We need a crop-spraying drone for small farms and spraying contractors: people with terraces, paddies and odd corners that a tractor can't reach. They drive out in a pickup, one person sets up, and they fly short loads all day. Plan on 5,000 a year. It's a mid-priced product: cost matters, but a breakdown in spraying season costs us more than a few better parts.

It has to carry 8 kg of spray in a 10-litre tank and hover 9 minutes with that on board, drawing no more than 3.2 kW. I'd like 16.8 kg ready to fly with the tank empty, because one person lifts it. Our field chargers are for 51.8 V packs, so stay with that voltage. Spray rate is 1.8 litres a minute in all, over a strip at least 3 m wide from 1.5 to 3 m above the crop. Farmers must be able to fit the flat-fan tips they already buy: 110 degrees, size 01, with the 15 mm ISO 8169 flange.

It takes off from a 2.2 m square pad, and for the drive it must pack into a space 800 by 700 mm and 650 mm high. Tank and battery get swapped at the field edge without tools. It works outdoors in the wet, from 0 to 45 °C, with farm chemicals all over it, and pilots will sometimes drop it in at twice its own weight.

# The design

**What 8 kg and nine minutes ask for**

The target is 16.8 kg plus 8 kg of spray. Structure tends to grow, so I size lift for about 28 kg, or 275 N. Each of four rotors then lifts about 69 N in hover. For control in gusts I want about 120 N from each, and that peak is the load case for arms, hinges and frame. The other case is a landing at twice the weight: 28 × 9.81 × 2 / 4 = 137 N at each of four feet.

**Four large rotors or six small ones**

Hover power falls as disc area grows, and the pad limits the span. Six rotors within 2.2 m, with 0.1 m between tips, could be about 0.67 m across: 2.1 m² of disc. Four of 838 mm give 2.2 m² and need only four arms, hinges and drives. I take four. The price is that a quadcopter can't land under control after losing a motor. So the flight controller fences it in by map, and stops all motors if one fails, so that the drone falls instead of flying off. It also brakes to a hover before anyone the radar sees is within falling distance, which it works out from speed and height. At 5 m/s and 5 m up, the fall lasts (2 × 5 / 9.81)^0.5 = 1.0 s and carries the drone 5 m. Its own reach and the delay add 2 m, and braking at 2.5 m/s² takes 5² / (2 × 2.5) = 5 m, so the radar must see people from 12 m. Whether it picks them out among crops from that far off must be tested, and the test sets the top speed.

The motors stand 1,111 mm apart across and 983 mm along, which leaves 145 mm between the closest tips. The discs cover 1.95 by 1.82 m.

**Folding arms past each other**

An arm folded straight down doesn't work: it is 433 mm long from its hinge, and the front hinges are only about 340 mm above the ground. So the arms fold sideways along the body, front ones rearward and rear ones forward, and must cross.

The tail frame therefore sits on top of the side beams, with the nose frame's floor under them. This puts the rear arms 63 mm higher. That alone is too little: the folded blades lie 71 mm above the front arm's axis, and the rear tube needs 18 mm below its own. Leaning the hinge pins by 12° makes front arms sink and rear arms rise as they fold, so the axes pass about 165 mm apart.

The fold is 123°. Folded, the point on the arm's axis below each motor lies about 262 mm from the centreline. The front blades, laid back along their arms, reach furthest out, to about 360 mm.

**Holding the arm open**

At peak lift the hinge pin carries 120 N × 0.421 m = 51 N m. Two bushes, 30 mm apart, take this as 1.7 kN each, or 35 MPa on 8 × 6 mm; they are rated at 80 MPa. Because the pin leans, lift also tries to fold the rear arms with 51 × sin 12° = 10.5 N m. The motor's reaction torque pushes the same way, with up to 4.8 × cos 12° = 4.7 N m. The latch hook, 64 mm from the pin, holds both with 15.2 / 0.064 = 238 N, besides the buffer's 35 N. Its pull runs through its own pivot, so load doesn't open it. A polyurethane buffer keeps the joint free of rattle. A Hall sensor sees a magnet in the latch's nose only when the hook is home.

The arm tube is rolled carbon fibre, 36 mm outside and 2 mm thick. At the root sleeve it sees 120 × 371 / 1,721 mm³ = 26 MPa. Aluminium 6061-T6, which bears about 95 MPa in fatigue, would be strong enough, but adds about 90 g per arm.

**Frame**

One casting for the whole body would be over half a metre long, with a step in it. Instead, two die-cast A380 tubs carry the arms, and two 6063 extrusions, 28 by 60 mm, join them. One chamber of each beam is a cable duct and the other takes the bolts. At peak lift each bends with at most about 120 N × 491 mm / 5,100 mm³ = 12 MPa in its full section. The battery bay's bolt holes can treble that to some 35 MPa, half of what 6063-T6 bears in fatigue.

**Drive**

A gearbox would add wear and noise, so the motors drive directly. Hover needs 2.7 N m at 2,400 rpm; the motor is rated for 3.4 N m and gives 5 N m for seconds. Peak lift needs 4.8 N m at 3,200 rpm. At 0.114 N m/A these are 24 A and 42 A, against 30 A rated and 44 A for seconds. Each rotor runs on two 6001 bearings in a die-cast base, with a spacer between their inner rings.

Power is 2.7 × 251 = 680 W per rotor. At 85% efficiency, four draw 3.2 kW, or 62 A. The 490 Wh pack would feed the rotors alone for 9.2 minutes.

The blades are moulded PA6-GF30, filled from the root so that the fibres lie along them. They fold on shoulder studs between two aluminium plates; rotation pulls them straight, so they need no lock.

**Tank and battery that lift out**

The tank hangs between the beams on its shoulders, and the pack stands behind it. Liquid of 8 kg, centred about 60 mm ahead of the middle, nearly balances 3.8 kg at 96 mm behind it: together they shift the loaded drone's balance by some 4 mm. Both lift straight up after a springy latch is pushed aside. The tank's valve enters a self-closing coupling with a floating seal, and the battery socket floats 1.5 mm, so neither connection has to locate its load.

**Getting spray under the rotors**

A boom within the packed width would put all tips within 0.8 m. I hang one nozzle below each motor instead, 1.11 m apart across the track. Four size 01 tips pass 1.8 L/min at 4 bar. The nozzles' check valves take 0.5 bar more and the hoses about 0.01, so pumps rated for 4 bar would fall short. Two pumps feed them, each giving 1 L/min at 6 bar. Pumps, flow meter, spray controller and radar share one bent aluminium tray, which rests on the front leg brace and hangs from the battery bay.

**Processes at 5,000 a year**

Frames, hinges, motor bases and bells, and leg sockets are die-cast, which asks for draft and even walls; only fits and holes are machined. Covers, pods and blades are injection moulded, the tank is blown in HDPE, and the skids are bent 6061 tube. Plates and gaskets are blanked. Motor windings and magnets, pumps, nozzles, radars, cameras, radio, coupling and battery are bought.

**Wires and hoses**

The tail board feeds its own two arms and, through 10 AWG wires in the left beam, the nose board. Each arm's 12 AWG pair runs inside its tube and crosses the hinge in a sleeve. Suction hoses are 12/8 mm. The 8/5 mm delivery hoses run outside the arms, where a leak shows and a hose can be changed.

**Assembly and service**

Frames and beams go together first, then battery bay, skids and arms, each arm with its motor and sealed controller already tested. Boards, avionics, spray tray and pods follow, then covers, tank, blades and battery. A pod comes off with five screws, once its hose is free. The tank strainer unscrews from below.

**Check against the brief**

- Payload 8 kg, tank 10 L: met. The tank takes about 11 L, and peak lift is 4 × 120 = 480 N against a loaded weight of 274 N. A little liquid stays below the outlet's flange.
- Hover 9 minutes at 3.2 kW: both missed, power narrowly. The rotors alone should draw 3.2 kW; pumps and electronics add some 80 W, which makes nearly 3.3 kW and leaves about 9.0 minutes to an empty pack, with no reserve. The flight controller lands the drone when 15% is left in the pack, so it hovers for only 85% of that, about 7.6 minutes. At its target mass it would draw 3.2 × (24.8 / 27.9)^1.5 + 0.08 = 2.8 kW and hover about 10.5 minutes to an empty pack, so nine would leave about 15% in it. The efficiency behind this is an estimate, so a hover test must show whether that is enough to land on.
- Mass 16.8 kg: missed. The pieces add up to about 19.2 kg, and wires and hoses to another 0.7 kg. Lift was sized for this, but one person has more to carry. So 3.1 kg must come off. The die-castings weigh under 6 kg in all, and even magnesium would save only a third of that, so beams, skids and mouldings must give too; what each can spare has to be worked out against peak lift and the drop, and may take dearer materials.
- Voltage 51.8 V: met, with 14 cells of 3.7 V.
- Flow 1.8 L/min: met. Each pump must deliver 0.9 L/min at 4 + 0.5 + 0.01 = 4.5 bar, and is rated for 1 L/min at 6 bar. The rest is for strainers that begin to clog.
- Strip of 3 m: to be tested in the downwash.
- Standard tips: met. The bayonet cap seats the 15 mm flange of a 110-01 tip.
- Pad of 2.2 m: met, at 1.95 by 1.82 m.
- Packed space: met, at about 720 by 600 mm and 585 mm high, with the hubs turned across the arms and the blades laid back.
- Tank and battery without tools: met. Each has one latch, freed by hand, and a connection that parts as it lifts.
- Wet, chemicals, 0 to 45 °C: to be tested. Housings are gasketed or potted, and pods drain. The flight controller's regulator is the hot spot, at an estimated 105 °C in 45 °C air.
- Landing at twice the weight: to be tested. The skid tube sees about 46 MPa at its brace holes; sockets and frame need a drop test.
- Cost: not costed. Parts, tooling and assembly must be priced at 5,000 a year before release.

Freedom from breakdowns in season isn't shown either: the lives of hinges, blades, pumps and connectors must be worked out and proved in an endurance run.

One more weak spot is the spray tray. Its first resonance is estimated at 64 Hz, between rotor speed at full lift (53 Hz) and blade passing in hover (80 Hz). As the tank empties, hover slows to about 2,030 rpm and blade passing falls to 68 Hz, close to it. With the 3.1 kg off, it falls to 2 × 40 × (16.8 / 27.9)^0.5 = 62 Hz and passes right through it. So tray and brace must be stiffened until the resonance lies well above 80 Hz, where blade passing reaches it only in gusts, and a vibration test must confirm it. How much deck, brace and legs each give has to be worked out first.

The model below has neither the lighter parts nor the stiffer tray yet. The weight, the tray, the costing and the radar's test with people all hold up its release.

design.py (build123d, millimetres) builds the pieces and their assembly, and ends with product, the parts list, where each made piece names the folder of its shop programs. Its other words: bodies: what moves as one, the first standing still; joins: how the copies of a body hold; joints: a tree, each at 0 in the pose drawn; stops: copies that meet at the end of a range; springs: their two ends; order: each copy with the way it comes from, and how far; show: about six seconds of the product at work; limbs: a latch, tab or flap that bends as part of its piece; carries: the load of its use; yearly: how many are made in a year; spec: the ratings, loads, sizes and flows of such a product; drives: what moves each axis; tools: tool points with their payload; balances: it walks, flies, swims or balances; harnesses: wires and cables with their ends, holds and runs, cut to length. Part 1 of 4:

FILE: design.py
"""Crop-spraying quadcopter, 10 litres, with folding arms and blades. The nose points to -y."""
import functools
import math
from bisect import bisect
from collections import namedtuple
from itertools import accumulate

from build123d import *


# A hole: its mouth, its way in, diameter, depth, how it is finished (through, blind, tap, blind tap, ream), and its lead-in chamfer.
Bore = namedtuple("Bore", "at along d depth kind lead", defaults=["through", 0])
UP, DOWN, FORWARD, BACKWARD, LEFT, RIGHT, BOTH = (0, 0, 1), (0, 0, -1), (0, -1, 0), (0, 1, 0), (-1, 0, 0), (1, 0, 0), (-1, 1)
PITCH = {3: 0.5, 4: 0.7, 5: 0.8, 6: 1}
CLEARANCE = {3: 3.4, 4: 4.5, 5: 5.5}


def tan(degrees):
    return math.tan(math.radians(degrees))


def polar(radius, degrees):
    return radius * math.cos(math.radians(degrees)), radius * math.sin(math.radians(degrees))


def four(x, y, centre=(0, 0)):
    return [(centre[0] + i * x, centre[1] + j * y) for i in BOTH for j in BOTH]


# ---- Layout
CORNERS = [(-1, -1), (1, -1), (1, 1), (-1, 1)]  # motors 1 to 4; 1 and 3 turn anticlockwise
ROTOR_ANGLES = [19, 101, 20, 86]
ROOT_X, ROOT_Y, ROOT_HEIGHT = 180, 238, 33  # where an arm's axis leaves its frame, above that frame's underside
ARM_SWEEP, ARM_LENGTH = 34, 453
HINGE_LEAN = 12  # front arms sink and rear arms rise as they fold
ARM_FOLD, BLADE_FOLD = 123, 105

# ---- Nose and tail frames, side beams
NOSE_Z, FRAME_HEIGHT, FRAME_FLOOR, FRAME_WALL, FRAME_DRAFT = 308, 66, 3, 2.5, 1
FRAME_FRONT, FRAME_BACK, FRAME_BACK_X, FRAME_END, FRAME_CORNER = -268, -150, 174, 38, 9
BOSS_TOP, BOSS_D = 9, 7
CORNER_FILL = (14.5, 30)  # inside the tail's two side corners
BEAM_X, BEAM_WIDTH, BEAM_HEIGHT, BEAM_WALL, BEAM_WEB = 150, 28, 60, 1.3, 3.5
BEAM_RIB = 16.5
BEAM_FLANGE, BEAM_CORNER = 2.5, 3  # the wall under bolt heads, and where screws go into it
BEAM_FROM, BEAM_TO, BOLT_X = -203, 228, 158
BEAM_Z = NOSE_Z + FRAME_FLOOR
TAIL_Z = BEAM_Z + BEAM_HEIGHT
NOSE_BOLT_Y, BAY_BOLT_Y, TAIL_BOLT_Y, NOSE_PAD, TAIL_PAD = -160, (66, 88), 213, 3, 7
TRUNK_X, TRUNK_Y, TRUNK_HOLE = 145, 182, 15  # where the body's cables rise from the beams into the tail
HUB_Y, HUB_SIZE, BOARD = -217, (150, 68), 1.6  # distribution boards
HUB_HOLES = [*four(70, 29), (-6, 14)]
POSTS, POST_LENGTH, POST_STUD = four(104, 45, (0, -210)), 55, 5  # they carry the covers
SOCKET_Y = -172
MID_POSTS = [(i * 32, SOCKET_Y) for i in BOTH]  # they carry the upward radar and the battery socket
DRAINS = [(k * x, y) for x, y in ((184, -204), (122, -258), (80, -258)) for k in BOTH]  # three on each side, among the ribs
POST_TOP = BOSS_TOP + POST_LENGTH
CAMERA_Y, CAMERA_SIZE, CAMERA_GLAND = -257, (76, 28, 36), 6
CAMERA_SCREWS = [(i * 28, CAMERA_Y) for i in BOTH]
LINK_HOLES, FEED_HOLE, GROMMET_HOLE = [(-66, -173), (-8, -173)], (-52, -257), 12
# Cable tie mounts, on bosses in the frames and along the beams
ARM_TIE, NOSE_TIE, TAIL_TIE, TIE_BOSS, TIE_SCREW, TIE_FOOT, TIE_HEIGHT = (112, -241), (96, -222), (100, -178), 22, 9, 2.5, 6
NOSE_TIES, TAIL_TIES = ([Pos(k * x, y, TIE_BOSS) * Rot(0, 0, 90 - 90 * k) for x, y in (ARM_TIE, own) for k in BOTH] for own in (NOSE_TIE, TAIL_TIE))
BEAM_TIE_Y, BEAM_TIE_Z = (-85, 30, 145), 23

# ---- Covers
COVER_TOP, COVER_WALL, COVER_GAP, COVER_DRAFT, COVER_EDGE = 84, 2, 6.5, 2, 16
COVER_PANEL, PANEL_RISE = (150, 72), 4
ANTENNAS = [(i * 140, -212) for i in BOTH]
COVER_SEAL, COVER_RIB, COVER_GASKET = 2, (-0.1, -1.8), (1.5, -3.5)  # a rib presses a gasket on the tub's rim: the gap, and their edges from the tub's outline
BEAM_NOTCH, BEAM_SEAL = BEAM_WIDTH + 9, 4

# ---- Arm hinge and latch: x along the arm from the stop face, y toward the hinge pin
HINGE_DEPTH, HINGE_PLATE, HINGE_HALF, FORK_HALF = 20, 4.5, 24.5, 19
HINGE_PIN, PIN_D, EAR_R, EAR_HALF = (12, 34), 8, 9.5, 17.9
HINGE_SCREWS, CABLE_Y, CABLE_HOLE = four(16, 12, (2, 0)), 4, 20
NUT_PLATE, HINGE_DOWEL, HINGE_DOWELS = 6, 3, [(CABLE_Y + k * 16, 0) for k in BOTH]  # two pins through nut plate, wall and base aim the rotor
STOP_GAP, BUFFER_Y, BUFFER, BUFFER_SEAT = 0.3, -20, (6, 16), -15  # squeezed by 1, the buffer presses the open arm into the latch's hook with 35 N
# The ears' lobes pass their top on a pad 18 degrees before the folded arm meets its stop
LOBE_AT, LOBE_R, BRAKE_PAD, BRAKE_LIP = (3, 11), 10, (17, 33.5, 8), 4
SENSOR_Y, SENSOR_END, SENSOR_LENGTH, MAGNET = -34.5, -35, 20, (3, 2)  # the magnet lies in the latch's nose
CATCH, LATCH_PIVOT, LATCH_PIN, LATCH_WIDTH, LATCH_OPEN = (-5, -30), (22, -30), 5, 12, 15.6
LATCH_NOSE, LATCH_REST = -13.5, 2  # unhooked, the latch turns in by so many degrees, onto a stop on the root
PIN_GRIP = 0.08  # coiled and slotted pins are 0.25 to 0.6 over their holes when free; they are drawn solid and nearly closed up
SPRING_X, SPRING_SEAT, SPRING_FITTED = 40, -21.5, 11.5
ROOT_FLANGE, SLEEVE_LENGTH, SLEEVE_R, TUBE_PIN_X = 5, 62, 22.2, 46
TUBE_D, TUBE_WALL, TUBE_END, GLUE = 36, 2, -55, 0.1
GLAND_X, GLAND, GLAND_BORE = -76, 6, 9

# ---- Arm end: origin on the tube's axis under the motor, x outward
DECK_Z, DECK, DECK_R, GUARD_TOP = 20.5, 2.5, 62, 31
DECK_TOP = DECK_Z + DECK
GATE_PAD = 62.5  # flats on deck and pod where their gates are cut off
SADDLE_END, SADDLE_WALL, CLAMP_GAP, CLAMP_FLANGE, PEG_X = -120, 3, 1, 5, -92
CLAMP_SCREWS, CLAMP_WIDTH, BULKHEAD = four(18, 26, (PEG_X, 0)), 63, (-63.5, -62.5)
MOTOR_SCREWS = [polar(25, 45 + 90 * k) for k in range(4)]
LEAD_X, LEAD_PITCH, LEAD_D, LEAD_SLOT, LEAD_SEAL = 44, 7, 4.6, (11, 26, 5), 4  # the phase leads come down through a seal in the deck; their plug passes its slot
PHASE_PLUG = (8, 0, -2)
ESC_PLATE_Z, ESC_PLATE, ESC_END, ESC_HALF = -23, 2.5, -168, 31
ESC_X, ESC_Z, ESC_SIZE = -88, -27, (136, 48)
ESC_HOLES, ESC_FINS = four(42, 20, (-21, 0)), (-86, -92, -98, -122, -129, -136, -143, -159)
ESC_WELL, ESC_LID, ESC_LID_WALL, ESC_LID_RIM = (13, 45, 3, (ESC_X + 59, 0)), 19.5, 1.2, 3  # its wires leave through a potted well
PAD_X, PAD_SIZE, PAD_GAP = -90, (32, 40, 1.5), 1.1  # thermal pad behind the bridge
POD_BOTTOM, POD_WALL, POD_R, POD_HALF = -50, 1.8, (60, 33), 32
POD_SCREWS, POD_TIP = four(30, 35, (-122, 0)), (66, 0)
LENS_X, LENS_SIZE = -150, (16, 34)
STALK_LENGTH, STALK_FLANGE = 88, 4
STALK_SCREWS = [polar(15, 120 * k) for k in range(3)]
NOZZLE_Z, NOZZLE_INLET = POD_BOTTOM - STALK_LENGTH, (0, -18, 8)

# ---- Motor: 100 x 10 stator, 36 slots, 42 poles, two 6001 bearings
MOTOR_R, STATOR_R, STATOR_Z, STATOR_STACK, STATOR_BORE, SLOTS, POLES, AIR_GAP = 55, 50, 36, 10, 72, 36, 42, 0.5
BEARING_BORE, BEARING_D, BEARING_WIDTH, BEARING_Z, BEARING_SHOULDER = 12, 28, 8, (28, 44), 25
TOWER_R, SKIRT_R, SKIRT_Z, MOTOR_WEB = 17, 37.5, 28, 2.2
RING_Z, RING_TOP, RING_BORE, HUB_TOP = 33, 49, 106, 63
SHAFT_END, SHAFT_HEAD, SHAFT_BORE, CIRCLIP_Z = 25, 18, (7, 33), 26.9
HUB_SCREWS = [polar(14, 45 + 90 * k) for k in range(4)]

# ---- Propeller, 838 x 229
PROP_R, PROP_PITCH, BLADE_PIVOT, BLADE_ROOT, CLAMP_PLATE, BLADE_WASHER = 419, 229, 33, 6, 3, 1
STUD_D, DISC_SPRING, DISC_FITTED, SHIM, NUT_WASHER = 10, (10.2, 20, 0.5), 0.75, 0.5, 1.6  # the spring lies under the blade, so lift bears on the upper plate
# Each bell is balanced with its magnets and hub, and blades are paired to 0.1 g at their centre of mass, 1.2 N in hover
CAMBER = 0.07  # of the chord: a rotor lifts 68 N at 2400 rpm for 2.7 N m, and 120 N at 3200 rpm for 4.8 N m
SHIM_Z = HUB_TOP + CLAMP_PLATE + DISC_FITTED
BLADE_Z = SHIM_Z + SHIM + BLADE_WASHER + BLADE_ROOT / 2
UPPER_CLAMP_Z = BLADE_Z + BLADE_ROOT / 2 + BLADE_WASHER
# radius, leading edge, chord, thickness, share of the full twist and camber
BLADE_ROWS = [(50, 13, 26, 5, 0), (66, 14, 30, 5, 0.1), (85, 18, 48, 5, 0.55), (105, 22, 68, 4.8, 0.9), (130, 24, 76, 4.6, 1), (165, 23, 70, 4.4, 1), (205, 21, 60, 4.2, 1),
              (250, 18, 50, 3.8, 1), (295, 15, 42, 3.3, 1), (340, 12, 34, 2.8, 1), (380, 9, 27, 2.3, 1), (405, 6, 21, 1.9, 1), (PROP_R, 1, 13, 1.5, 1)]
BLADE_LAND = 0.9  # blunt leading and trailing edges

# ---- Landing gear
GEAR_Y, LEG_HALF, LEG_LEAN, LEG_SPLAY = -34, 169, 22, 9
SKID_Z, SKID_D, SKID_WALL, SKID_BEND, LEG_INSET = 12, 18, 1.5, 50, 7
SOCKET_PITCH, SOCKET_FLANGE, SOCKET_LENGTH, SOCKET_WIDTH, SOCKET_BOLT = 26, 5, 52, 26, 43
SOCKET_BORE, SOCKET_SLIT = SKID_D + 0.1, (3.4, 37)  # the leg stands on the bore's floor, and the bolt draws the slit shut
PAD_Y, PAD_LENGTH, PAD_BORE = 180, 56, SKID_D - 0.5
CROSS_BRACE, SIDE_BRACE, BRACE_WALL, BRACE_FLAT, BRACE_END = 14, 10, 1, 26, 9
# Sleeves pass one wall of a tube and stand on the other, so that no bolt crushes it
CRUSH_SLEEVE, SLEEVE_HOLE, LEG_SLEEVE, TRAY_SLEEVE = (4.3, 6), 6.2, 16, 12
LEG_SLEEVE_FOOT, TRAY_SLEEVE_FOOT = (math.sqrt(r ** 2 - CRUSH_SLEEVE[1] ** 2 / 4) for r in (SKID_D / 2 - SKID_WALL, CROSS_BRACE / 2 - BRACE_WALL))
CROSS_DOWN, SIDE_DOWN = 186, 165  # along the leg from its top

# ---- Tank: height, left, right, front, back, fullness
TANK_PARTING, TANK_WALL, TANK_BOTTOM, TANK_TOP = -30, 2, 194, 514
TANK_ROWS = [(TANK_BOTTOM, -112, 112, -128, 6, 4.5), (260, -117, 117, -136, 12, 4.5), (345, -121, 121, -141, 18, 4.5), (362, -124, 124, -142, 20, 4.5), (390, -149, 149, -142, 28, 4.5),
             (410, -154, 154, -140, 32, 4.5), (445, -152, 152, -126, 34, 4.5), (TANK_TOP, -146, 146, -98, 36, 4.5)]
TANK_EDGE = 26
NECK, NECK_D, NECK_TOP, NECK_PITCH, CAP_HEIGHT, CAP_WALL, CAP_SEAL = (-80, TANK_PARTING), 74, 548, 5, 22, 2.5, 2.6
THREAD_DEPTH, THREAD_Z, THREAD_TURNS, THREAD_FLANK = 1.9, NECK_TOP - 13, 1.75, 20  # the cap's thread overlaps the neck's by 1.6
CAP_CREST, CAP_BORE, CAP_GROOVE, CAP_RELIEF = NECK_D / 2 + 0.3, NECK_D / 2 + THREAD_DEPTH + 0.15, 2.8, 7.5
OUTLET, OUTLET_D, VALVE_D, NECK_WALL = (0, -48), 32, 22, 2.3
GRIP_X, GRIP_Z, GRIP_LEDGE = 132, (431, 471), 25  # a groove for the fingers in each side; the latch hooks on its ledge, which leans in
# The guides stand 1 off the tank's sides and corners, and 2 when its spigot reaches the coupling
GUIDE_EDGE, GUIDE, GUIDE_RIM, GUIDE_SCREW_Y = [(90, -132), (121, -110.5), (121, -1.5), (100, 10.5)], 2.5, 12, (-95, -45, 5)
TANK_LATCH_Y, TANK_LATCH, TANK_LATCH_SCREWS, TANK_HOOK_X, TANK_LATCH_OPEN = -6, (3, 32), (-7, 7), 143, 9

# ---- Battery and its bay
BATTERY_Y, BATTERY_SIZE, BATTERY_Z, BATTERY_TOP, SHOULDER_Z = 96, (242, 88), 280, 496, 466
BAY_WALL, BAY_FLANGE, BAY_PLAY, BAY_GUIDE = 2, 3, 0.4, 413  # the guides reach above the pack's centre of mass
BATTERY_LUG_Z, BATTERY_LATCH, LATCH_FOOT, LATCH_HOOK, LATCH_UNDERCUT, LATCH_Y = 428, 40, 4, 3.9, 20, sum(BAY_BOLT_Y) / 2
LIMITER, BAY_WASHER = (5.3, 8), (5.3, 10, 1)  # the bay's bolts clamp metal sleeves, not plastic
SOCKET_BODY, SOCKET_FLOAT, SOCKET_SLEEVE, SOCKET_WASHER = (48, 16), 1.5, (3.2, 5, 4), (3.2, 12, 1)  # the socket floats on two sleeves; the pack rocks 0.85 there

# ---- Avionics case under the nose
CASE_Y, CASE_SIZE, CASE_DEPTH, CASE_WALL, CASE_FLANGE, CASE_SEAL, CASE_FINS = -194, (250, 72), 56, 2, 5, 1, 12
CASE_SCREWS, CASE_STOP = four(128, 33), 5.6  # the screws clamp through stops that set the gasket's squeeze
CONTROLLER_X, CONTROLLER_SIZE, CONTROLLER_HOLES = -30, (110, 54), four(50, 22)
FOAM = 1.5  # a gasket of closed-cell EPDM foam is this many times as thick as its gap
DAMPER, DAMPER_PLATE, DAMPER_WASHER = (8, 8), 1.5, (3.2, 7, 0.5)  # board and plate, 95 g, swing on the gel at 20 Hz: a third of 40 Hz gets through, a tenth of 80
CASE_BOSS = -CASE_DEPTH + 9
RADIO_X, RADIO_SCREWS, RADIO_SOCKET, RADIO_JACKS = 80, [(49, 0), (111, 0)], (54, 0, CASE_BOSS + 15), (65, 88)
RADIO_TOP, CASE_DRAFT, BULKHEAD_Z = CASE_BOSS + 20, 2, -34
# An antenna on each end wall looks aft past the tank, and the barometer breathes through a vent in the back wall: origin on the outside, z outward, y down
*BULKHEADS, CASE_VENT = (Rot(0, 0, turn) * Pos(0, side / 2 + BULKHEAD_Z * tan(CASE_DRAFT), BULKHEAD_Z) * Rot(-90 - CASE_DRAFT, 0, 0) for turn, side in zip((90, -90, 0), (CASE_SIZE[0], *CASE_SIZE)))

# ---- Spray tray and what it carries
TRAY, TRAY_SIDES, TRAY_DECK_END, TRAY_NECK, TRAY_END, STRAP_HALF, STRAP_ANGLE = 2, (-92, 148), -154, 66, 12, 26, 70
TRAY_BOLTS, STRAP_BOLTS = (-60, 60, 130), [(-14, 80), (14, 80)]
RAIL, RAIL_RIVETS = (12, 20, 1.5), (-119, -9, 9, 119)  # with two rails the laden tray on its brace first swings at 64 Hz, between the rotors' 53 and the blades' 80
BOX_AT, BOX_SIZE, BOX_HEIGHT, BOX_WALL, BOX_BOSS, BOX_POST = (-26, -198), (114, 92), 54, 2, 6, 45
SPRAY_SIZE, SPRAY_HOLES = (100, 78), four(45, 34)
LID_SEAL, BOX_SEAL, BOX_SEAL_SEAT = 2, (3, 1.5), (6.7, 1.15)  # the lid's gap; O-rings round the screws in the floor, and their seats
BOX_PORTS, BOX_PORT_Z, BOX_PORT = (-30, -15, 0, 15, 30), 32, 9
PUMPS, PUMP_AXIS = [(64, -198), (122, -198)], 24
PUMP_SCREWS = four(15, 30)
METER_AT, METER_Z, TEE_Y, TEE_HALF = (93, -167), 66, (-222, -202), 17
RADAR_SCREWS, RADAR_HEIGHT, GAUGE_AT = four(22, 22, OUTLET), 90, (-34, -100)
GAUGE_PAD, GAUGE_GAP = (22, 6), 5.8  # the pad leads the sound into the tank's floor
GAUGE_CUSHION, GAUGE_FOOT = (25, 12), 8.5  # EPDM sponge presses the gauge up with about 15 N, whether the tank lies 2 high or 2 low

# ---- Sockets and wire pads, in each board's coordinates
ESC_PITCH, ESC_PAIR = 9.3, 4
ESC_PADS = {**{f"J{n}": (61, k * ESC_PITCH) for n, k in enumerate((2, -2, -1, 0, 1), 1)}, "J6": (55, 2 * ESC_PITCH)}
HUB_PORTS = {"J1": (-6, -3), "J2": (14, 9), "J3": (-42, 9), "J4": (-42, 24), "J5": (-54, -10), "J6": (54, -10), "J7": (-66, -17), "J8": (66, -17), "J9": (-56, -28), "J10": (56, -28),
             "J11": (0, -28), "J12": (-20, -28), "J13": (20, -28), "J14": (45, 28), "J15": (-40, -26), "J16": (25, 28)}
CONTROLLER_PORTS = {"J1": (-36, 14), "J2": (22, 14), "J3": (46, 0)}
SPRAY_PORTS = {"J1": (0, -14), "J2": (-20, -18), "J3": (12.5, 2), "J4": (27.5, 2), "J5": (0, 2), "J6": (-30, 2), "J7": (-15, 2)}


# ---- Features that many pieces share
def rounded(points, radius=0):
    """A polygon's face; a third number in a point is that corner's own radius."""
    area = sum(a[0] * b[1] - b[0] * a[1] for a, b in zip(points, [*points[1:], points[0]]))
    face = Face(Wire.make_polygon([p[:2] for p in points[::1 if area > 0 else -1]]))
    radii = [p[2] if len(p) > 2 else radius for p in points]
    for r in sorted(set(radii) - {0}):
        corners = face.vertices()
        face = face.fillet_2d(r, [min(corners, key=lambda v: math.dist((v.X, v.Y), p[:2])) for p, own in zip(points, radii) if own == r])
    return face if face.normal_at().Z > 0 else -face


def oblong(width, height, radius=0, at=(0, 0)):
    return rounded([(at[0] + i * width / 2, at[1] + j * height / 2) for i, j in CORNERS], radius)


def disc(d, at=(0, 0)):
    return Face(Wire.make_circle(d / 2, Plane(origin=(*at, 0))))


def hexagon(flats):
    return rounded([polar(flats / math.sqrt(3), 60 * k) for k in range(6)])


def prism(outline, start, end, draft=0, mode=Mode.ADD, on=Plane.XY, edge=0, pattern=(Location(),)):
    """Extrudes the outline from start to end along the plane's normal, at each place of the pattern. It narrows toward the end by the draft, where edge rounds it."""
    solid = Solid.extrude(outline.face(), (0, 0, abs(end - start)))
    if draft:
        solid = solid.draft(solid.faces().sort_by(Axis.Z)[1:-1], Plane.XY, draft)
    if edge:
        solid = solid.fillet(edge, solid.faces().sort_by(Axis.Z)[-1].edges())
    if end < start:
        solid = solid.mirror(Plane.XY)
    add([solid.moved(on.location * place * Pos(0, 0, start)) for place in pattern], mode=mode)


def spots(places):
    return [Pos(*place) for place in places]


def around(count):
    return [Rot(0, 0, 360 * k / count) for k in range(count)]


def bosses(places, d, start, end, draft=2, mode=Mode.ADD, on=Plane.XY):
    prism(disc(d), start, end, draft, mode, on, pattern=spots(places))


def revolved(profile):
    """The solid that (radius, z) points sweep about z."""
    return Solid.revolve(Plane.XZ * rounded(profile), 360, Axis.Z)


def turned(profile, mode=Mode.ADD, at=Location()):
    add(revolved(profile).moved(at), mode=mode)


def axis_at(point, way):
    return Plane(origin=point, z_dir=way).location


def drill(bores):
    """Threads are plain at the major diameter; a blind hole ends in the drill's point."""
    tools = []
    for bore in bores:
        r, depth = bore.d / 2, bore.depth
        floor = [(0, depth)]
        if bore.kind == "blind":
            floor = [(0, depth + r / tan(59))]
        if bore.kind == "blind tap":
            core, deep = r - PITCH[bore.d] / 2, depth + 2 * PITCH[bore.d]
            floor = [(core, depth), (core, deep), (0, deep + core / tan(59))]
        mouth = [(r + bore.lead + 0.5, -0.5), (r, bore.lead)] if bore.lead else [(r, -0.5)]
        tools.append(revolved([(0, -0.5), *mouth, (r, depth), *floor]).moved(axis_at(bore.at, bore.along)))
    add(tools, mode=Mode.SUBTRACT)


def spot(place, x=0, y=0, z=0):
    return (place * Pos(x, y, z)).position


def way(place, x=0, y=0, z=0):
    return spot(place, x, y, z) - place.position


def sector(inner, outer, degrees, radius):
    """A vent between two spokes."""
    half = degrees / 2
    return rounded([polar(inner, 4 - half), polar(outer, -half), (outer + 1, 0, 20), polar(outer, half), polar(inner, half - 4)], radius)


# ---- Where the arms, legs and modules lie
class Arm:
    """The frames of one arm: at its frame's wall, at the hinge, under the motor, and of the rotor and its blades."""

    def __init__(self, index):
        self.number = index + 1
        self.side, self.end = CORNERS[index]
        self.hand = -self.side * self.end
        heading = self.end * (90 - self.side * (90 - ARM_SWEEP))
        floor = NOSE_Z if self.end < 0 else TAIL_Z
        self.root = Pos(self.side * ROOT_X, self.end * ROOT_Y, floor + ROOT_HEIGHT) * Rot(0, 0, heading) * Rot(0, FRAME_DRAFT, 0)
        self.hinge = self.root * Pos(HINGE_DEPTH, 0, 0) * Rot(90 - 90 * self.hand - self.side * HINGE_LEAN, 0, 0)
        self.pin = self.hinge * Pos(*HINGE_PIN, 0) * Rot(90 - 90 * self.hand, 0, 0)
        self.motor = self.root * Pos(ARM_LENGTH, 0, 0)
        self.controller = self.motor * Pos(ESC_X, 0, ESC_Z) * Rot(180, 0, 0)
        self.nozzle = self.motor * Pos(0, 0, NOZZLE_Z) * Rot(0, 0, 90 - 90 * self.hand)
        self.rotor = self.motor * Rot(0, 0, ROTOR_ANGLES[index] - heading)
        self.blades = [self.rotor * Rot(0, 0, turn) * Pos(BLADE_PIVOT, 0, 0) for turn in (0, 180)]


def leg_slant(side, end):
    return Rot(0, -side * LEG_SPLAY, 0) * Rot(end * LEG_LEAN, 0, 0)


ARMS = [Arm(index) for index in range(4)]
BLADES = [place for arm in ARMS for place in arm.blades]
NOSE, TAIL = Pos(0, 0, NOSE_Z), Pos(0, 0, TAIL_Z) * Rot(0, 0, 180)
FLIP, TO_X, TO_Y = Rot(180, 0, 0), Rot(0, 90, 0), Rot(-90, 0, 0)  # they turn +z to -z, +x and +y
LEGS = [Pos(side * BOLT_X, GEAR_Y + end * LEG_HALF, NOSE_Z) * leg_slant(side, end) for side, end in CORNERS]
SKIDS = [Pos(side * (BOLT_X + (NOSE_Z - SKID_Z) * tan(LEG_SPLAY)), GEAR_Y, SKID_Z) * Rot(0, 0, 90 - 90 * side) * Rot(0, -LEG_SPLAY, 0) for side in BOTH]
FRONT_LEG_BOLTS, REAR_LEG_BOLTS = ([GEAR_Y + end * LEG_HALF + k * SOCKET_PITCH for k in BOTH] for end in BOTH)
# Brace bolts: origin on the leg's axis, z outward through the leg.
CROSS_BOLTS = [Plane(spot(leg, z=-CROSS_DOWN), (1, 0, 0), way(leg, z=1).cross(Vector(end, 0, 0))).location for leg, (side, end) in zip(LEGS, CORNERS)]
SIDE_BOLTS = [leg * Pos(0, 0, -SIDE_DOWN) * Rot(0, 90 * side, 0) for leg, (side, end) in zip(LEGS, CORNERS)]
BRACE_OFF = SKID_D / 2 + BRACE_WALL
CROSS_AT, SIDE_AT = spot(CROSS_BOLTS[1], z=-BRACE_OFF), spot(SIDE_BOLTS[1], z=-BRACE_OFF)
CROSS_PLACE = Pos(-CROSS_AT.X, 0, 0) * CROSS_BOLTS[1] * Pos(0, 0, -BRACE_OFF)
SIDE_PLACE = Plane((SIDE_AT.X, GEAR_Y, SIDE_AT.Z), (0, 1, 0), way(SIDE_BOLTS[1], z=1)).location
HALF_TURN = Pos(0, 2 * GEAR_Y, 0) * Rot(0, 0, 180)  # about the middle of the landing gear
TRAY_Z = CROSS_AT.Z + CROSS_BRACE / 2
TRAY_TOP = TRAY_Z + TRAY
CASE = Pos(0, CASE_Y, NOSE_Z - CASE_SEAL)
BOX = Pos(*BOX_AT, TRAY_TOP)
BAY_TOP, BAY_BOTTOM = TAIL_Z + BAY_FLANGE, BATTERY_Z - BAY_WALL


# ---- Frame
def frame_outline():
    along = polar(FRAME_END, 90 - ARM_SWEEP)
    half = [(ROOT_X + (FRAME_FRONT + ROOT_Y) * tan(ARM_SWEEP), FRAME_FRONT), (ROOT_X + along[0], along[1] - ROOT_Y), (FRAME_BACK_X, FRAME_BACK)]
    return half + [(-x, y) for x, y in half[::-1]]


def frame_plan(grow):
    """The outline of nose and tail at the height of the arms, grown all round."""
    with BuildSketch(mode=Mode.PRIVATE) as plan:
        add(rounded(frame_outline(), FRAME_CORNER))
        offset(amount=grow)
    return plan.sketch


RIM_GROW = (FRAME_HEIGHT - ROOT_HEIGHT) * tan(FRAME_DRAFT)


def frame_bores(place, arms, ties):
    bores = [Bore(spot(tie, TIE_SCREW), DOWN, 3, 7, "blind tap") for tie in ties]
    bores += [Bore((x, y + HUB_Y, BOSS_TOP), DOWN, 3, 5.5, "blind tap") for x, y in HUB_HOLES]  # blind, as the nose's floor is the lid of the avionics case
    bores += [Bore((*p, BOSS_TOP), DOWN, 3, 6, "blind tap") for p in POSTS + MID_POSTS]
    bores += floor_bores(CAMERA_SCREWS, CLEARANCE[3]) + floor_bores([(0, CAMERA_Y)], 10) + floor_bores(DRAINS, 4)  # camera, its lead, drains
    for arm in arms:
        hinge = place.inverse() * arm.hinge
        wall = [*((p, CLEARANCE[5]) for p in HINGE_SCREWS), ((CABLE_Y, 0), CABLE_HOLE)]
        bores += [Bore(spot(hinge, -HINGE_DEPTH, *p), way(hinge, -1), d, FRAME_WALL + 0.5) for p, d in wall]
        bores += [Bore(spot(hinge, -HINGE_DEPTH, *p), way(hinge, -1), HINGE_DOWEL, FRAME_WALL + 0.5, "ream") for p in HINGE_DOWELS]
        bores.append(Bore(spot(hinge, -HINGE_DEPTH, SENSOR_Y), way(hinge, -1), 5.3, 10))  # the lock sensor's thread sealant closes it
    return bores


def floor_bores(places, d):
    return [Bore((*p, 0), UP, d, FRAME_FLOOR + 0.5) for p in places]


NOSE_BORES = (frame_bores(NOSE, ARMS[:2], NOSE_TIES) + floor_bores([(i * BOLT_X, y) for i in BOTH for y in FRONT_LEG_BOLTS], CLEARANCE[5])
              + [Bore((i * BOLT_X, NOSE_BOLT_Y, -NOSE_PAD), UP, CLEARANCE[5], NOSE_PAD + FRAME_FLOOR + 0.5) for i in BOTH]
              + floor_bores([(x, y + CASE_Y) for x, y in CASE_SCREWS], CLEARANCE[3]) + floor_bores([*LINK_HOLES, FEED_HOLE], GROMMET_HOLE))
TAIL_BORES = (frame_bores(TAIL, ARMS[2:], TAIL_TIES) + floor_bores([(i * BOLT_X, -REAR_LEG_BOLTS[1]) for i in BOTH], CLEARANCE[5])
              + [Bore((i * BOLT_X, -TAIL_BOLT_Y, 0), UP, CLEARANCE[5], TAIL_PAD + 0.5) for i in BOTH] + floor_bores([(i * TRUNK_X, -TRUNK_Y) for i in BOTH], TRUNK_HOLE))


def beam_notches(mode):
    prism(oblong(BEAM_NOTCH, 12), FRAME_HEIGHT + 1, FRAME_FLOOR, 2.3, mode, pattern=spots((side * BEAM_X, FRAME_BACK) for side in BOTH))


def frame_casting(notched):
    """A ribbed tub whose slanted end walls carry the arm hinges. The side beams lie in the nose's notches."""
    with BuildPart() as tub:
        prism(frame_plan(RIM_GROW), FRAME_HEIGHT, 0, FRAME_DRAFT, edge=2)
        prism(frame_plan(RIM_GROW - FRAME_WALL), FRAME_HEIGHT, FRAME_FLOOR, FRAME_DRAFT, Mode.SUBTRACT, edge=1.5)
        for x in (-88, 88):
            prism(oblong(3, FRAME_BACK - FRAME_FRONT - 3, 0, (x, (FRAME_FRONT + FRAME_BACK) / 2)), FRAME_FLOOR, 11, 3)
        bosses([(x, y + HUB_Y) for x, y in HUB_HOLES] + POSTS + MID_POSTS, BOSS_D, FRAME_FLOOR, BOSS_TOP, 3)
        bosses([tuple(spot(tie, TIE_SCREW))[:2] for tie in (NOSE_TIES if notched else TAIL_TIES)], BOSS_D + 0.5, FRAME_FLOOR, TIE_BOSS)
        with BuildPart(mode=Mode.ADD):  # the front wall is thicker where the hinges press on it
            prism(oblong(40, 10), FRAME_FLOOR, FRAME_HEIGHT, FRAME_DRAFT, pattern=spots((k * BOLT_X, FRAME_FRONT - 0.4) for k in BOTH))
            if not notched:  # the rear hinges lean the other way, and press on the side corners at the rim
                x, y = frame_outline()[1]
                prism(oblong(*CORNER_FILL), FRAME_FLOOR, FRAME_HEIGHT, FRAME_DRAFT, pattern=spots((k * x, y) for k in BOTH))
            prism(frame_plan(RIM_GROW - FRAME_WALL / 2), FRAME_HEIGHT, 0, FRAME_DRAFT, Mode.INTERSECT)
        if notched:
            for x, front in ((BEAM_X - BEAM_RIB, FRAME_FRONT + 1.5), (BEAM_X + BEAM_RIB, BEAM_FROM - 22)):  # ribs lead the lift into the beams
                prism(oblong(3.4, FRAME_BACK - 1.5 - front), FRAME_FLOOR, 15, 2, pattern=spots((k * x, (FRAME_BACK - 1.5 + front) / 2) for k in BOTH))
            prism(oblong(2 * BEAM_RIB, 11.5, 2), 0, -NOSE_PAD, 3, pattern=spots((k * (BEAM_X + 2), NOSE_BOLT_Y + 1) for k in BOTH))  # the front arms' lift pulls on the nuts under these pads
            beam_notches(Mode.SUBTRACT)
        else:
            bosses([(i * BOLT_X, -TAIL_BOLT_Y) for i in BOTH], 30, FRAME_FLOOR, TAIL_PAD, 60)  # the rear arms' lift hangs on these two bolts
    return tub.part


def make_nose_frame():
    with BuildPart() as frame:
        add(frame_casting(True))
        drill(NOSE_BORES)
    return frame.part


def make_tail_frame():
    with BuildPart() as frame:
        add(frame_casting(False))
        drill(TAIL_BORES)
    return frame.part


# The wide chamber is the cable duct; the bolts go through the narrow one.
BEAM_DUCT = (-BEAM_WIDTH / 2 + BEAM_WALL, BEAM_WEB - BEAM_WALL / 2)
BEAM_BORES = [Bore((BOLT_X - BEAM_X, y, BEAM_HEIGHT / 2), DOWN, CLEARANCE[5], BEAM_HEIGHT) for y in (FRONT_LEG_BOLTS[1], NOSE_BOLT_Y, *BAY_BOLT_Y, *REAR_LEG_BOLTS, TAIL_BOLT_Y)]
BEAM_BORES += [Bore((TRUNK_X - BEAM_X, TRUNK_Y, BEAM_HEIGHT / 2), DOWN, TRUNK_HOLE, BEAM_HEIGHT)]
BEAM_BORES += [Bore((BEAM_WIDTH / 2, y + TIE_SCREW, k * BEAM_TIE_Z), (-1, 0, 0), 2.3, BEAM_CORNER) for y in BEAM_TIE_Y for k in BOTH]  # either edge may be the lower one
BEAM_BORES += [Bore((BOLT_X - BEAM_X, y, k * BEAM_HEIGHT / 2), (0, 0, -k), 2.3, BEAM_FLANGE) for y in GUIDE_SCREW_Y for k in BOTH]
BEAM_BORES += [Bore((BEAM_WIDTH / 2, TANK_LATCH_Y + y, BEAM_TIE_Z), LEFT, 2.3, BEAM_CORNER) for y in TANK_LATCH_SCREWS]


def duct_outline(grow, radius):
    left, right = BEAM_DUCT
    return oblong(right - left + grow, BEAM_HEIGHT - 2 * BEAM_WALL + grow, radius, ((left + right) / 2, 0))


def beam_section():
    side, top = BEAM_WIDTH / 2, BEAM_HEIGHT / 2 - BEAM_FLANGE
    half = [(side - BEAM_WALL, BEAM_TIE_Z - 4), (side - BEAM_CORNER, BEAM_TIE_Z - 2.5), (side - BEAM_CORNER, top), (BEAM_WEB + BEAM_WALL / 2, top)]
    with BuildSketch(mode=Mode.PRIVATE) as section:
        RectangleRounded(BEAM_WIDTH, BEAM_HEIGHT, 1.5)
        add([duct_outline(0, 0.5), rounded(half + [(x, -z) for x, z in half[::-1]], 0.5)], mode=Mode.SUBTRACT)
    return section.face()


def make_side_beam():
    with BuildPart() as beam:
        prism(beam_section(), -BEAM_TO, -BEAM_FROM, on=Plane.XZ)
        drill(BEAM_BORES)
    return beam.part


def make_beam_cap():
    """A soft plug for the beam's open rear end; its first 3 mm are a ring that is 0.6 oversize"""
    with BuildPart() as cap:
        prism(oblong(BEAM_WIDTH, BEAM_HEIGHT, 1.5), 0, -2, 3)
        prism(duct_outline(0.6, 2.5), 0, 3)
        prism(duct_outline(0.6, 2.5), 3, 8, 7)
        prism(duct_outline(-3, 1.2), 8, 0, 1, Mode.SUBTRACT)
    return cap.part


BEAM_SEAL_HALF = [(BEAM_WIDTH / 2 - 0.6, BEAM_HEIGHT - 1), (BEAM_WIDTH / 2 - 0.6, 0), (BEAM_NOTCH / 2 - 2, 0), (BEAM_NOTCH / 2 + 0.8, FRAME_HEIGHT - FRAME_FLOOR)]
BEAM_SEAL_OUTLINE = BEAM_SEAL_HALF + [(-x, z) for x, z in BEAM_SEAL_HALF[::-1]]


def make_beam_seal():
    """Stuck round a beam, it fills the nose's notch, up to the cover's gasket"""
    with BuildPart() as seal:
        extrude(rounded(BEAM_SEAL_OUTLINE), BEAM_SEAL)
    return seal.part


def make_cover_gasket():
    with BuildPart() as gasket:
        for grow, mode in zip(COVER_GASKET, (Mode.ADD, Mode.SUBTRACT)):
            prism(frame_plan(grow), 0, FOAM * COVER_SEAL, mode=mode)
    return gasket.part


def cover_dome(inset, mode=Mode.ADD):
    prism(frame_plan(COVER_GAP - inset), 0, COVER_TOP - inset, COVER_DRAFT, mode, edge=COVER_EDGE - 4 - inset)
    prism(oblong(COVER_PANEL[0] - inset, COVER_PANEL[1] - inset, 14, (0, -216)), COVER_TOP - inset, COVER_TOP + PANEL_RISE - inset, 35, mode)


def cover_openings(mode):
    """Only the front skirt reaches down; at the ends and the back the cover stops above hinges and beams."""
    for side in BOTH:
        wall = Plane(Pos(side * ROOT_X, -ROOT_Y, 0) * Rot(0, 0, side * (90 - ARM_SWEEP) - 90))
        prism(oblong(40, 130, 0, (14, 0)), -1, FRAME_HEIGHT + 2, 3, mode, wall)
    prism(oblong(460, 120, 0, (0, -160)), -1, FRAME_HEIGHT - 2, 3, mode)


@functools.cache
def cover_shell():
    with BuildPart() as cover:
        cover_dome(0)
        cover_dome(COVER_WALL, Mode.SUBTRACT)
        cover_openings(Mode.SUBTRACT)
        with BuildPart(mode=Mode.ADD):
            for grow, draft, mode in zip(COVER_RIB, (0.7, -0.7), (Mode.ADD, Mode.SUBTRACT)):
                prism(frame_plan(grow), COVER_TOP - 3.8, FRAME_HEIGHT + COVER_SEAL, draft, mode)
        bosses(POSTS, 13, COVER_TOP - 1, POST_TOP)
        bosses(POSTS, 9.6, COVER_TOP + 1, POST_TOP + COVER_WALL, mode=Mode.SUBTRACT)
        bosses(POSTS, 4, POST_TOP + COVER_WALL, POST_TOP, 0, Mode.SUBTRACT)
    return cover.part


def make_nose_cover():
    with BuildPart() as cover:
        add(cover_shell())
    return cover.part


def make_tail_cover():
    with BuildPart() as cover:
        add(cover_shell())
        prism(oblong(*(side + 2 * SOCKET_FLOAT + 1 for side in SOCKET_BODY), 4, (0, SOCKET_Y + 3)), COVER_TOP - 4, COVER_TOP + 1, 0, Mode.SUBTRACT)  # battery socket
        bosses(ANTENNAS, 12.4, COVER_TOP - 4, COVER_TOP + 1, 0, Mode.SUBTRACT)
    return cover.part


# ---- Arm hinge
HINGE_FLOOR, CHEEK_AT_PIN, CHEEK_AT_CATCH = HINGE_PLATE - HINGE_DEPTH, *(HINGE_HALF - (HINGE_DEPTH + x) * tan(1) for x, y in (HINGE_PIN, CATCH))
HINGE_BORES = [*(Bore((-HINGE_DEPTH, *p), RIGHT, CLEARANCE[5], HINGE_PLATE) for p in HINGE_SCREWS),
               *(Bore((-HINGE_DEPTH, *p), RIGHT, HINGE_DOWEL + 0.1, HINGE_PLATE, lead=0.4) for p in HINGE_DOWELS),
               Bore((-HINGE_DEPTH, SENSOR_Y, 0), RIGHT, 5, HINGE_PLATE, "tap"),
               *(Bore((*p, z), DOWN, d, 2 * HINGE_HALF, "ream", 0.5) for p, z, d in ((HINGE_PIN, CHEEK_AT_PIN, PIN_D), (CATCH, CHEEK_AT_CATCH, LATCH_PIN))),
               *(Bore((*p, -z), UP, d - 0.2, 1, lead=0.6) for p, z, d in ((HINGE_PIN, CHEEK_AT_PIN, PIN_D), (CATCH, CHEEK_AT_CATCH, LATCH_PIN)))]
HORN, FORK_TOP = 20, HINGE_PIN[0] + 21


def folded_flange(reach):
    """Where the face of the root's flange lies when the arm is folded."""
    return tuple(spot(Pos(*HINGE_PIN) * Rot(0, 0, ARM_FOLD), ROOT_FLANGE - HINGE_PIN[0], -reach))[:2]


def hinge_base_casting():
    """A channel whose two cheeks back up the buffer as the open stop, and run on as the ears of the hinge. Their horns stop the folded arm."""
    x, y = HINGE_PIN
    with BuildPart() as base:
        prism(oblong(90, 2 * HINGE_HALF, 0, (3, 0)), -HINGE_DEPTH, FORK_TOP, 1, on=Plane.YZ)
        side = [(-HINGE_DEPTH, -41), (-STOP_GAP, -35.5, 4), (-STOP_GAP, y - EAR_R - 0.4), (x + 5, y - EAR_R, 7), folded_flange(8), (*folded_flange(HORN), 1), (x + 17, y + 10.5, 4), (-HINGE_DEPTH, y + 11.5)]
        prism(rounded(side), -30, 30, mode=Mode.INTERSECT)
        for centre in (-23 - 40, -20 + 40):
            prism(oblong(81.6, 2 * FORK_HALF - 0.1, 2, (centre, 0)), FORK_TOP, HINGE_FLOOR, 1.4, Mode.SUBTRACT, Plane.YZ, edge=1)
        bosses([(CABLE_Y, 0)], CABLE_HOLE + 0.5, HINGE_FLOOR, -HINGE_DEPTH, 3, Mode.SUBTRACT, Plane.YZ)
        bosses([(BUFFER_Y, 0)], BUFFER[0] + 4.6, HINGE_FLOOR, -STOP_GAP, 1.2, on=Plane.YZ)
        bosses([(BUFFER_Y, 0)], BUFFER[0] + 1.2, -STOP_GAP, BUFFER_SEAT, 2.4, Mode.SUBTRACT, Plane.YZ)
        prism(oblong(2.6, 2 * FORK_HALF), HINGE_FLOOR, HINGE_FLOOR + BRAKE_LIP, 3, on=Plane.YZ, pattern=spots((y + k * (BRAKE_PAD[0] / 2 + 1.3), 0) for k in BOTH))
    return base.part


def make_hinge_base():
    with BuildPart() as base:
        add(hinge_base_casting())
        prism(oblong(30, 2 * FORK_HALF, 0, (HINGE_PIN[1], 0)), 0, FORK_TOP, mode=Mode.SUBTRACT, on=Plane.YZ)
        drill(HINGE_BORES)
    return base.part


LATCH_EARS = (6.2, 11.5)
ROOT_BORES = [Bore((*HINGE_PIN, EAR_HALF), DOWN, 10, 2 * EAR_HALF, "ream", 0.4), Bore((*HINGE_PIN, -EAR_HALF), UP, 9.8, 1, lead=0.5),
              Bore((*LATCH_PIVOT, LATCH_EARS[1]), DOWN, LATCH_PIN, 2 * LATCH_EARS[1], "ream"),
              Bore((SPRING_X, -24, 0), (0, 1, 0), 6.5, 24 + SPRING_SEAT, "blind"),
              *(Bore((TUBE_PIN_X, 0, k * 21.5), (0, 0, -k), 4, 5, "ream") for k in BOTH)]


def ears(profile, inner, outer):
    """Two ears of this side view, which thin out along the arm."""
    with BuildPart(mode=Mode.PRIVATE) as pair:
        for k in BOTH:
            prism(oblong(120, outer - inner, 0, (0, k * (inner + outer) / 2)), 0, 50, 1.2, on=Plane.YZ)
        prism(rounded(profile), -30, 30, mode=Mode.INTERSECT)
    add(pair.part)


LOBE_SIDE, LOBE_TOP = (pin + at + LOBE_R for pin, at in zip(HINGE_PIN, LOBE_AT))
LOBE_RAMP = [(LOBE_SIDE - 15, LOBE_TOP, LOBE_R), (0, HINGE_PIN[1] + 8.5)]  # it leads the lobes onto their pad
EAR_FACE = 30  # diameter of the spot face for the bush's flange


def arm_root_casting():
    (x, y), (u, v) = HINGE_PIN, LATCH_PIVOT
    rest = v - LATCH_PIN / 2 + u * tan(LATCH_REST)
    with BuildPart() as root:
        prism(oblong(45, 2 * HINGE_HALF, 3, (-2.5, 0)), 0, ROOT_FLANGE, 2, on=Plane.YZ)
        prism(disc(2 * SLEEVE_R), 0, SLEEVE_LENGTH, 1.2, on=Plane.YZ)
        prism(oblong(10, 10, 1.5, (-19.5, 0)), 0, SPRING_X + 7, 1.2, on=Plane.YZ)  # seat of the latch spring
        prism(oblong(10, sum(LATCH_EARS), 0, (rest + 5, 0)), 0, ROOT_FLANGE, 2, on=Plane.YZ)  # rest of the unhooked latch
        ears([(0, 8), (50, 8), (LOBE_SIDE, y - 5, 12), (LOBE_SIDE, LOBE_TOP, LOBE_R), *LOBE_RAMP], 10.6, EAR_HALF - 0.3)
        ears([(0, y - 8.3), (x + 8, y - 8, 7.5), (x + 8, y + 8, 7.5), (0, y + 8.3)], 14, EAR_HALF + 0.8)  # pads for the bushes
        ears([(0, -16), (0, v - 7), (u + 6, v - 6, 5.5), (u + 12, -16)], *LATCH_EARS)
        prism(disc(TUBE_D - 0.4), SLEEVE_LENGTH, ROOT_FLANGE + 0.4, 1.2, Mode.SUBTRACT, Plane.YZ)
        bosses([(CABLE_Y, 0)], CABLE_HOLE + 3, ROOT_FLANGE + 1, 0, 3, Mode.SUBTRACT, Plane.YZ)
    return root.part


def make_arm_root():
    with BuildPart() as root:
        add(arm_root_casting())
        r = TUBE_D / 2 + GLUE
        turned([(0, ROOT_FLANGE), (r, ROOT_FLANGE), (r, SLEEVE_LENGTH - 0.6), (r + 0.6, SLEEVE_LENGTH), (0, SLEEVE_LENGTH)], Mode.SUBTRACT, TO_X)
        for k in BOTH:
            prism(disc(EAR_FACE, HINGE_PIN), k * EAR_HALF, k * 30, mode=Mode.SUBTRACT)
        drill(ROOT_BORES)
    return root.part


def make_brake_pad():
    """Polyurethane, 90 Shore A, between two lips that take its shear. The lobes squeeze it by a quarter with 550 N, and pass it at 6 N m or more"""
    with BuildPart() as pad:
        extrude(oblong(*BRAKE_PAD[:2]), BRAKE_PAD[2])
    return pad.part


PIN_HEAD, PIN_GROOVE = HINGE_HALF - 0.4, -HINGE_HALF - 0.55


def make_hinge_pin():
    r, top = PIN_D / 2 - 0.02, PIN_HEAD
    with BuildPart() as pin:
        turned([(0, -28), (r - 0.6, -28), (r, -27.4), (r, PIN_GROOVE), (3.5, PIN_GROOVE), (3.5, PIN_GROOVE + 0.95), (r, PIN_GROOVE + 0.95), (r, top), (6.5, top), (6.5, top + 2.2), (5.7, top + 3), (0, top + 3)])
    return pin.part


LATCH_BORES = [Bore((*LATCH_PIVOT, LATCH_WIDTH / 2), DOWN, LATCH_PIN + 0.2, LATCH_WIDTH, "ream"), Bore((LATCH_NOSE, SENSOR_Y, 0), RIGHT, MAGNET[0] + 0.1, MAGNET[1] + 0.1, "blind")]
LATCH_BACK = SPRING_SEAT - SPRING_FITTED


def latch_casting():
    """The hook reaches 3 past the catch pin's centre, and its pull goes through the pivot, so no load opens it. Its nose is the lead-in."""
    (x, y), face = LATCH_PIVOT, CATCH[0] - LATCH_PIN / 2
    side = [(face, y + 3, 0.6), (face - 1.5, y + 3, 0.6), (LATCH_NOSE, y - 1.5, 1), (LATCH_NOSE, y - 8.5, 1.2), (x, y - 8.5, 20), (48, y - 7, 20), (61, y - 5, 1.5), (61, y - 1, 1.5),
            (48, LATCH_BACK, 10), (x + 7, LATCH_BACK, 1.5), (x + 4, y + 5, 4), (x - 4, y + 5, 4), (x - 7, y - 2.5, 1.5), (face, y - 2.5, 1)]
    with BuildPart() as latch:
        for k in BOTH:
            prism(rounded(side), 0, k * LATCH_WIDTH / 2, 1.5)
        bosses([(SPRING_X, 0)], 4, -LATCH_BACK + 1, -LATCH_BACK - 2.5, 6, on=Plane.XZ)  # peg in the spring
        for k in BOTH:
            bosses([LATCH_PIVOT], 4.4, k * LATCH_WIDTH / 2, 0, 3, Mode.SUBTRACT)
    return latch.part


def make_arm_latch():
    with BuildPart() as latch:
        add(latch_casting())
        drill(LATCH_BORES)
    return latch.part


def make_latch_spring():
    """5.5 coils of 0.7 wire, 14 free and 7 N as fitted, drawn as their envelope"""
    return ring(4.8, 6, SPRING_FITTED)


NUT_PLATE_BORES = [Bore((*p, NUT_PLATE), DOWN, 5, NUT_PLATE, "tap") for p in HINGE_SCREWS] + [Bore((*p, NUT_PLATE), DOWN, HINGE_DOWEL, NUT_PLATE, "ream", 0.3) for p in HINGE_DOWELS]
NUT_PLATE_SIZE = (48, 42, 9, (2, 0))


def make_nut_plate():
    with BuildPart() as plate:
        with BuildSketch():
            add(oblong(*NUT_PLATE_SIZE))
            with Locations((CABLE_Y, 0)):
                Circle(CABLE_HOLE / 2 + 2, mode=Mode.SUBTRACT)
        extrude(amount=NUT_PLATE)
        drill(NUT_PLATE_BORES)
    return plate.part


def make_arm_tube(side):
    with BuildPart() as tube:
        with BuildSketch(Plane.YZ.offset(HINGE_DEPTH + ROOT_FLANGE)):
            Circle(TUBE_D / 2)
            Circle(TUBE_D / 2 - TUBE_WALL, mode=Mode.SUBTRACT)
        extrude(amount=ARM_LENGTH + TUBE_END - HINGE_DEPTH - ROOT_FLANGE)
        pins = Pos(HINGE_DEPTH + TUBE_PIN_X, 0, 0) * Rot(-side * HINGE_LEAN, 0, 0)
        drill([Bore(spot(pins, z=TUBE_D / 2), way(pins, z=-1), 4, TUBE_D), Bore((ARM_LENGTH + PEG_X, 0, TUBE_D / 2), DOWN, 5.2, 4)])
    return tube.part


GLAND_D, GLAND_SLIT = TUBE_D - 2 * TUBE_WALL + 0.8, 2


def make_tube_gland():
    """It shuts the tube's outer end and grips the arm's cable. It opens at a slit, which the tube presses shut, and goes on once the plugs are through"""
    return open_clip(GLAND_BORE, GLAND_D, GLAND, GLAND_SLIT)


# ---- Arm end
def tube_room(mode=Mode.SUBTRACT):
    prism(disc(TUBE_D), ESC_END - 5, TUBE_END + 1, mode=mode, on=Plane.YZ)


def deck_plan():
    with BuildSketch(mode=Mode.PRIVATE) as plan:
        Circle(DECK_R)
        add(oblong(DECK_R + 0.5, 2 * POD_HALF + 2, 2, (-DECK_R / 2 - 0.25, 0)))
        add(oblong(20, 11, 5, (POD_TIP[0] - 5, 0)))
        add(oblong(28, 2 * GATE_PAD, 1))
    return plan.sketch


MOUNT_BORES = [*(Bore((*p, DECK_TOP), DOWN, CLEARANCE[4], DECK) for p in MOTOR_SCREWS), Bore((*POD_TIP, DECK_Z), UP, CLEARANCE[3], DECK),
               *(Bore((*p, CLAMP_GAP), UP, CLEARANCE[4], CLAMP_FLANGE) for p in CLAMP_SCREWS)]

def motor_mount_casting():
    """The motor's deck with its guard ring, on the upper half of the tube clamp."""
    with BuildPart() as mount:
        prism(disc(TUBE_D + 2 * SADDLE_WALL), SADDLE_END - 2, -58, on=Plane.YZ)
        prism(oblong(-58 - SADDLE_END, 60, 0, ((SADDLE_END - 58) / 2, 0)), CLAMP_GAP, 30, 1.5, Mode.INTERSECT)
        prism(oblong(50, CLAMP_WIDTH, 5, (PEG_X, 0)), CLAMP_GAP, CLAMP_GAP + CLAMP_FLANGE, 2)
        prism(deck_plan(), DECK_Z, DECK_TOP, 2)
        turned([(DECK_R - 3.2, DECK_TOP), (DECK_R - 0.3, DECK_TOP), (DECK_R - 1, GUARD_TOP, 0.6), (DECK_R - 2.8, GUARD_TOP, 0.6)])
        turned([(11, DECK_TOP), (13.9, DECK_TOP), (13.7, BEARING_Z[0] - 0.3), (11.4, BEARING_Z[0] - 0.3)])  # pilot in the motor's base
        prism(oblong(8, 5, 0, (DECK_R - 2, 0)), GUARD_TOP, DECK_TOP, 3, Mode.SUBTRACT, pattern=[Rot(0, 0, 180 + k * 25) for k in BOTH])  # the deck drains outside the pod
        loft([Pos(0, 0, z) * oblong(6, wide, 0, (x + 3, 0)) for x, z, wide in zip(BULKHEAD, (CLAMP_GAP, DECK_Z), (56, 57))])
        with BuildPart(mode=Mode.ADD):
            for k in BOTH:
                prism(oblong(104, 3.4, 0, (-7, k * 24)), DECK_Z, CLAMP_GAP + 1, 1.5)
            prism(rounded([(-50, 0), (50, 0), (50, DECK_Z - 1)]), -40, 40, mode=Mode.SUBTRACT, on=Plane.XZ)
        tube_room()
        bosses([(PEG_X, 0)], 5, TUBE_D / 2 + 1, TUBE_D / 2 - TUBE_WALL, 3)  # peg that clocks the mount on the tube
        prism(oblong(LEAD_SLOT[0] + 5, LEAD_SLOT[1] + 5, 7.5, (LEAD_X, 0)), DECK_TOP, DECK_Z + LEAD_SEAL, 4)
        prism(oblong(*LEAD_SLOT, (LEAD_X, 0)), DECK_Z + LEAD_SEAL, DECK_Z, 3, Mode.SUBTRACT)
    return mount.part


def make_motor_mount():
    with BuildPart() as mount:
        add(motor_mount_casting())
        drill(MOUNT_BORES)
    return mount.part


PHASE_SEAL, PHASE_HOLES = (LEAD_SLOT[0] + 0.6, LEAD_SLOT[1] + 0.6, LEAD_SLOT[2] + 0.3), [(0, k * LEAD_PITCH) for k in (-1, 0, 1)]


def make_phase_seal():
    """It is threaded on the motor's leads before their plug is soldered"""
    with BuildPart() as seal:
        extrude(oblong(*PHASE_SEAL), LEAD_SEAL)
        with Locations(*PHASE_HOLES):
            Hole(LEAD_D / 2 - 0.05)
    return seal.part


ESC_TOP = ESC_PLATE_Z + ESC_PLATE
ESC_ROOM = [side + 2 for side in ESC_SIZE]
ESC_RIM = (*(side + 2 * ESC_LID_RIM for side in ESC_ROOM), 6, (ESC_X, 0))
ESC_BORES = [*(Bore((*p, -CLAMP_GAP), DOWN, 4, 11, "blind tap") for p in CLAMP_SCREWS), *(Bore((*p, ESC_PLATE_Z), UP, CLEARANCE[3], ESC_PLATE) for p in POD_SCREWS),
             *(Bore((ESC_X + x, y, ESC_Z), UP, 3, 5.2, "blind tap") for x, y in ESC_HOLES)]


def esc_housing_casting():
    """The speed controller's finned heat plate, and the lower half of the tube clamp."""
    with BuildPart() as housing:
        prism(oblong(-64.5 - ESC_END, 2 * ESC_HALF, 8, ((ESC_END - 64.5) / 2, 0)), ESC_PLATE_Z, ESC_TOP, 2)
        prism(oblong(*ESC_RIM), ESC_PLATE_Z, ESC_TOP, 2)
        for x in sorted({x for x, y in POD_SCREWS}):
            prism(oblong(10, 80, 4.5, (x, 0)), ESC_PLATE_Z, ESC_TOP, 2)
        prism(oblong(4, 55, 1, (-59.5, 0)), ESC_TOP, -CLAMP_GAP, 1.5)  # bulkhead
        for x in sorted({x for x, y in CLAMP_SCREWS}):
            prism(oblong(6, 48, 0, (x, 0)), ESC_TOP, -CLAMP_GAP, 1.5)  # cradles
        bosses(CLAMP_SCREWS, 9.5, ESC_TOP, -CLAMP_GAP, 1.5)
        bosses(CLAMP_SCREWS, 3.1, -CLAMP_GAP, -8, 2, Mode.SUBTRACT)
        prism(oblong(2.4, 54), ESC_TOP, -11, 2, pattern=spots((x, 0) for x in ESC_FINS))
        tube_room()
        bosses([(ESC_X + x, y) for x, y in ESC_HOLES], 6.5, ESC_PLATE_Z, ESC_Z, 3)
        prism(oblong(PAD_SIZE[0] + 1, PAD_SIZE[1] + 1, 2, (PAD_X, 0)), ESC_PLATE_Z, ESC_Z + PAD_GAP, 3)
        bosses([(ESC_X + x, y) for x, y in ESC_HOLES], 5.5, ESC_TOP, ESC_TOP + 2, 10)  # the board's screw holes stay blind
        prism(oblong(ESC_WELL[0] + 4, ESC_WELL[1] + 4, 5, ESC_WELL[3]), ESC_PLATE_Z, ESC_Z + 0.5, 3)
        for level in (ESC_TOP, ESC_Z):
            prism(oblong(*ESC_WELL), ESC_PLATE_Z, level, -4, Mode.SUBTRACT)
    return housing.part


def make_esc_housing():
    with BuildPart() as housing:
        add(esc_housing_casting())
        drill(ESC_BORES)
    return housing.part


def esc_lid_body(grow, mode=Mode.ADD):
    prism(oblong(*(side + 2 * grow for side in ESC_ROOM), 3 + grow, (ESC_X, 0)), ESC_PLATE_Z, ESC_PLATE_Z - ESC_LID - grow, 1, mode, edge=1 + grow)


def make_esc_lid():
    """Bonded to the heat plate with silicone, it makes the speed controller a sealed module. The arm's light shines through it"""
    with BuildPart() as lid:
        esc_lid_body(ESC_LID_WALL)
        prism(oblong(*ESC_RIM), ESC_PLATE_Z, ESC_PLATE_Z - ESC_LID_WALL, 1)
        esc_lid_body(0, Mode.SUBTRACT)
    return lid.part


def make_esc_potting():
    """It fills the well over the solder joints"""
    wires = [(ESC_X + x, -y) for x, y in ESC_PADS.values()]
    with BuildPart() as potting:
        for level in (ESC_TOP - 1, ESC_Z):
            prism(oblong(*ESC_WELL), ESC_PLATE_Z, level, -4)
        bosses(wires[:5], LEAD_D + 0.1, ESC_Z, ESC_TOP, 0, Mode.SUBTRACT)
        bosses([(wires[5][0], wires[5][1] + k * ESC_PAIR / 2) for k in BOTH], 1.2, ESC_Z, ESC_TOP, 0, Mode.SUBTRACT)
    return potting.part


STALK_BOSS = 10
POD_BOSSES = ((POD_SCREWS, ESC_PLATE_Z, 8), ([POD_TIP], DECK_Z, 8), (STALK_SCREWS, POD_BOTTOM + STALK_BOSS, STALK_BOSS))


def pod_body(inset, mode=Mode.ADD):
    turned([(0, POD_BOTTOM + inset), (POD_R[1] - inset / 2, POD_BOTTOM + inset, 12 - inset), (POD_R[0] - inset, DECK_Z), (0, DECK_Z)], mode, Rot(0, 0, 180))
    prism(oblong(-ESC_END + 1 - 2 * inset, 2 * (POD_HALF - inset), 11 - inset, ((ESC_END - 1) / 2, 0)), DECK_Z, POD_BOTTOM + inset, 2, mode, edge=6 - inset)


def pod_step(mode):
    """Inboard of the motor the cover's rim drops to the heat plate."""
    prism(rounded([(-260, ESC_PLATE_Z), (-64, ESC_PLATE_Z), (-61.5, DECK_Z + 1), (-260, DECK_Z + 1)]), -120, 120, mode=mode, on=Plane.XZ)
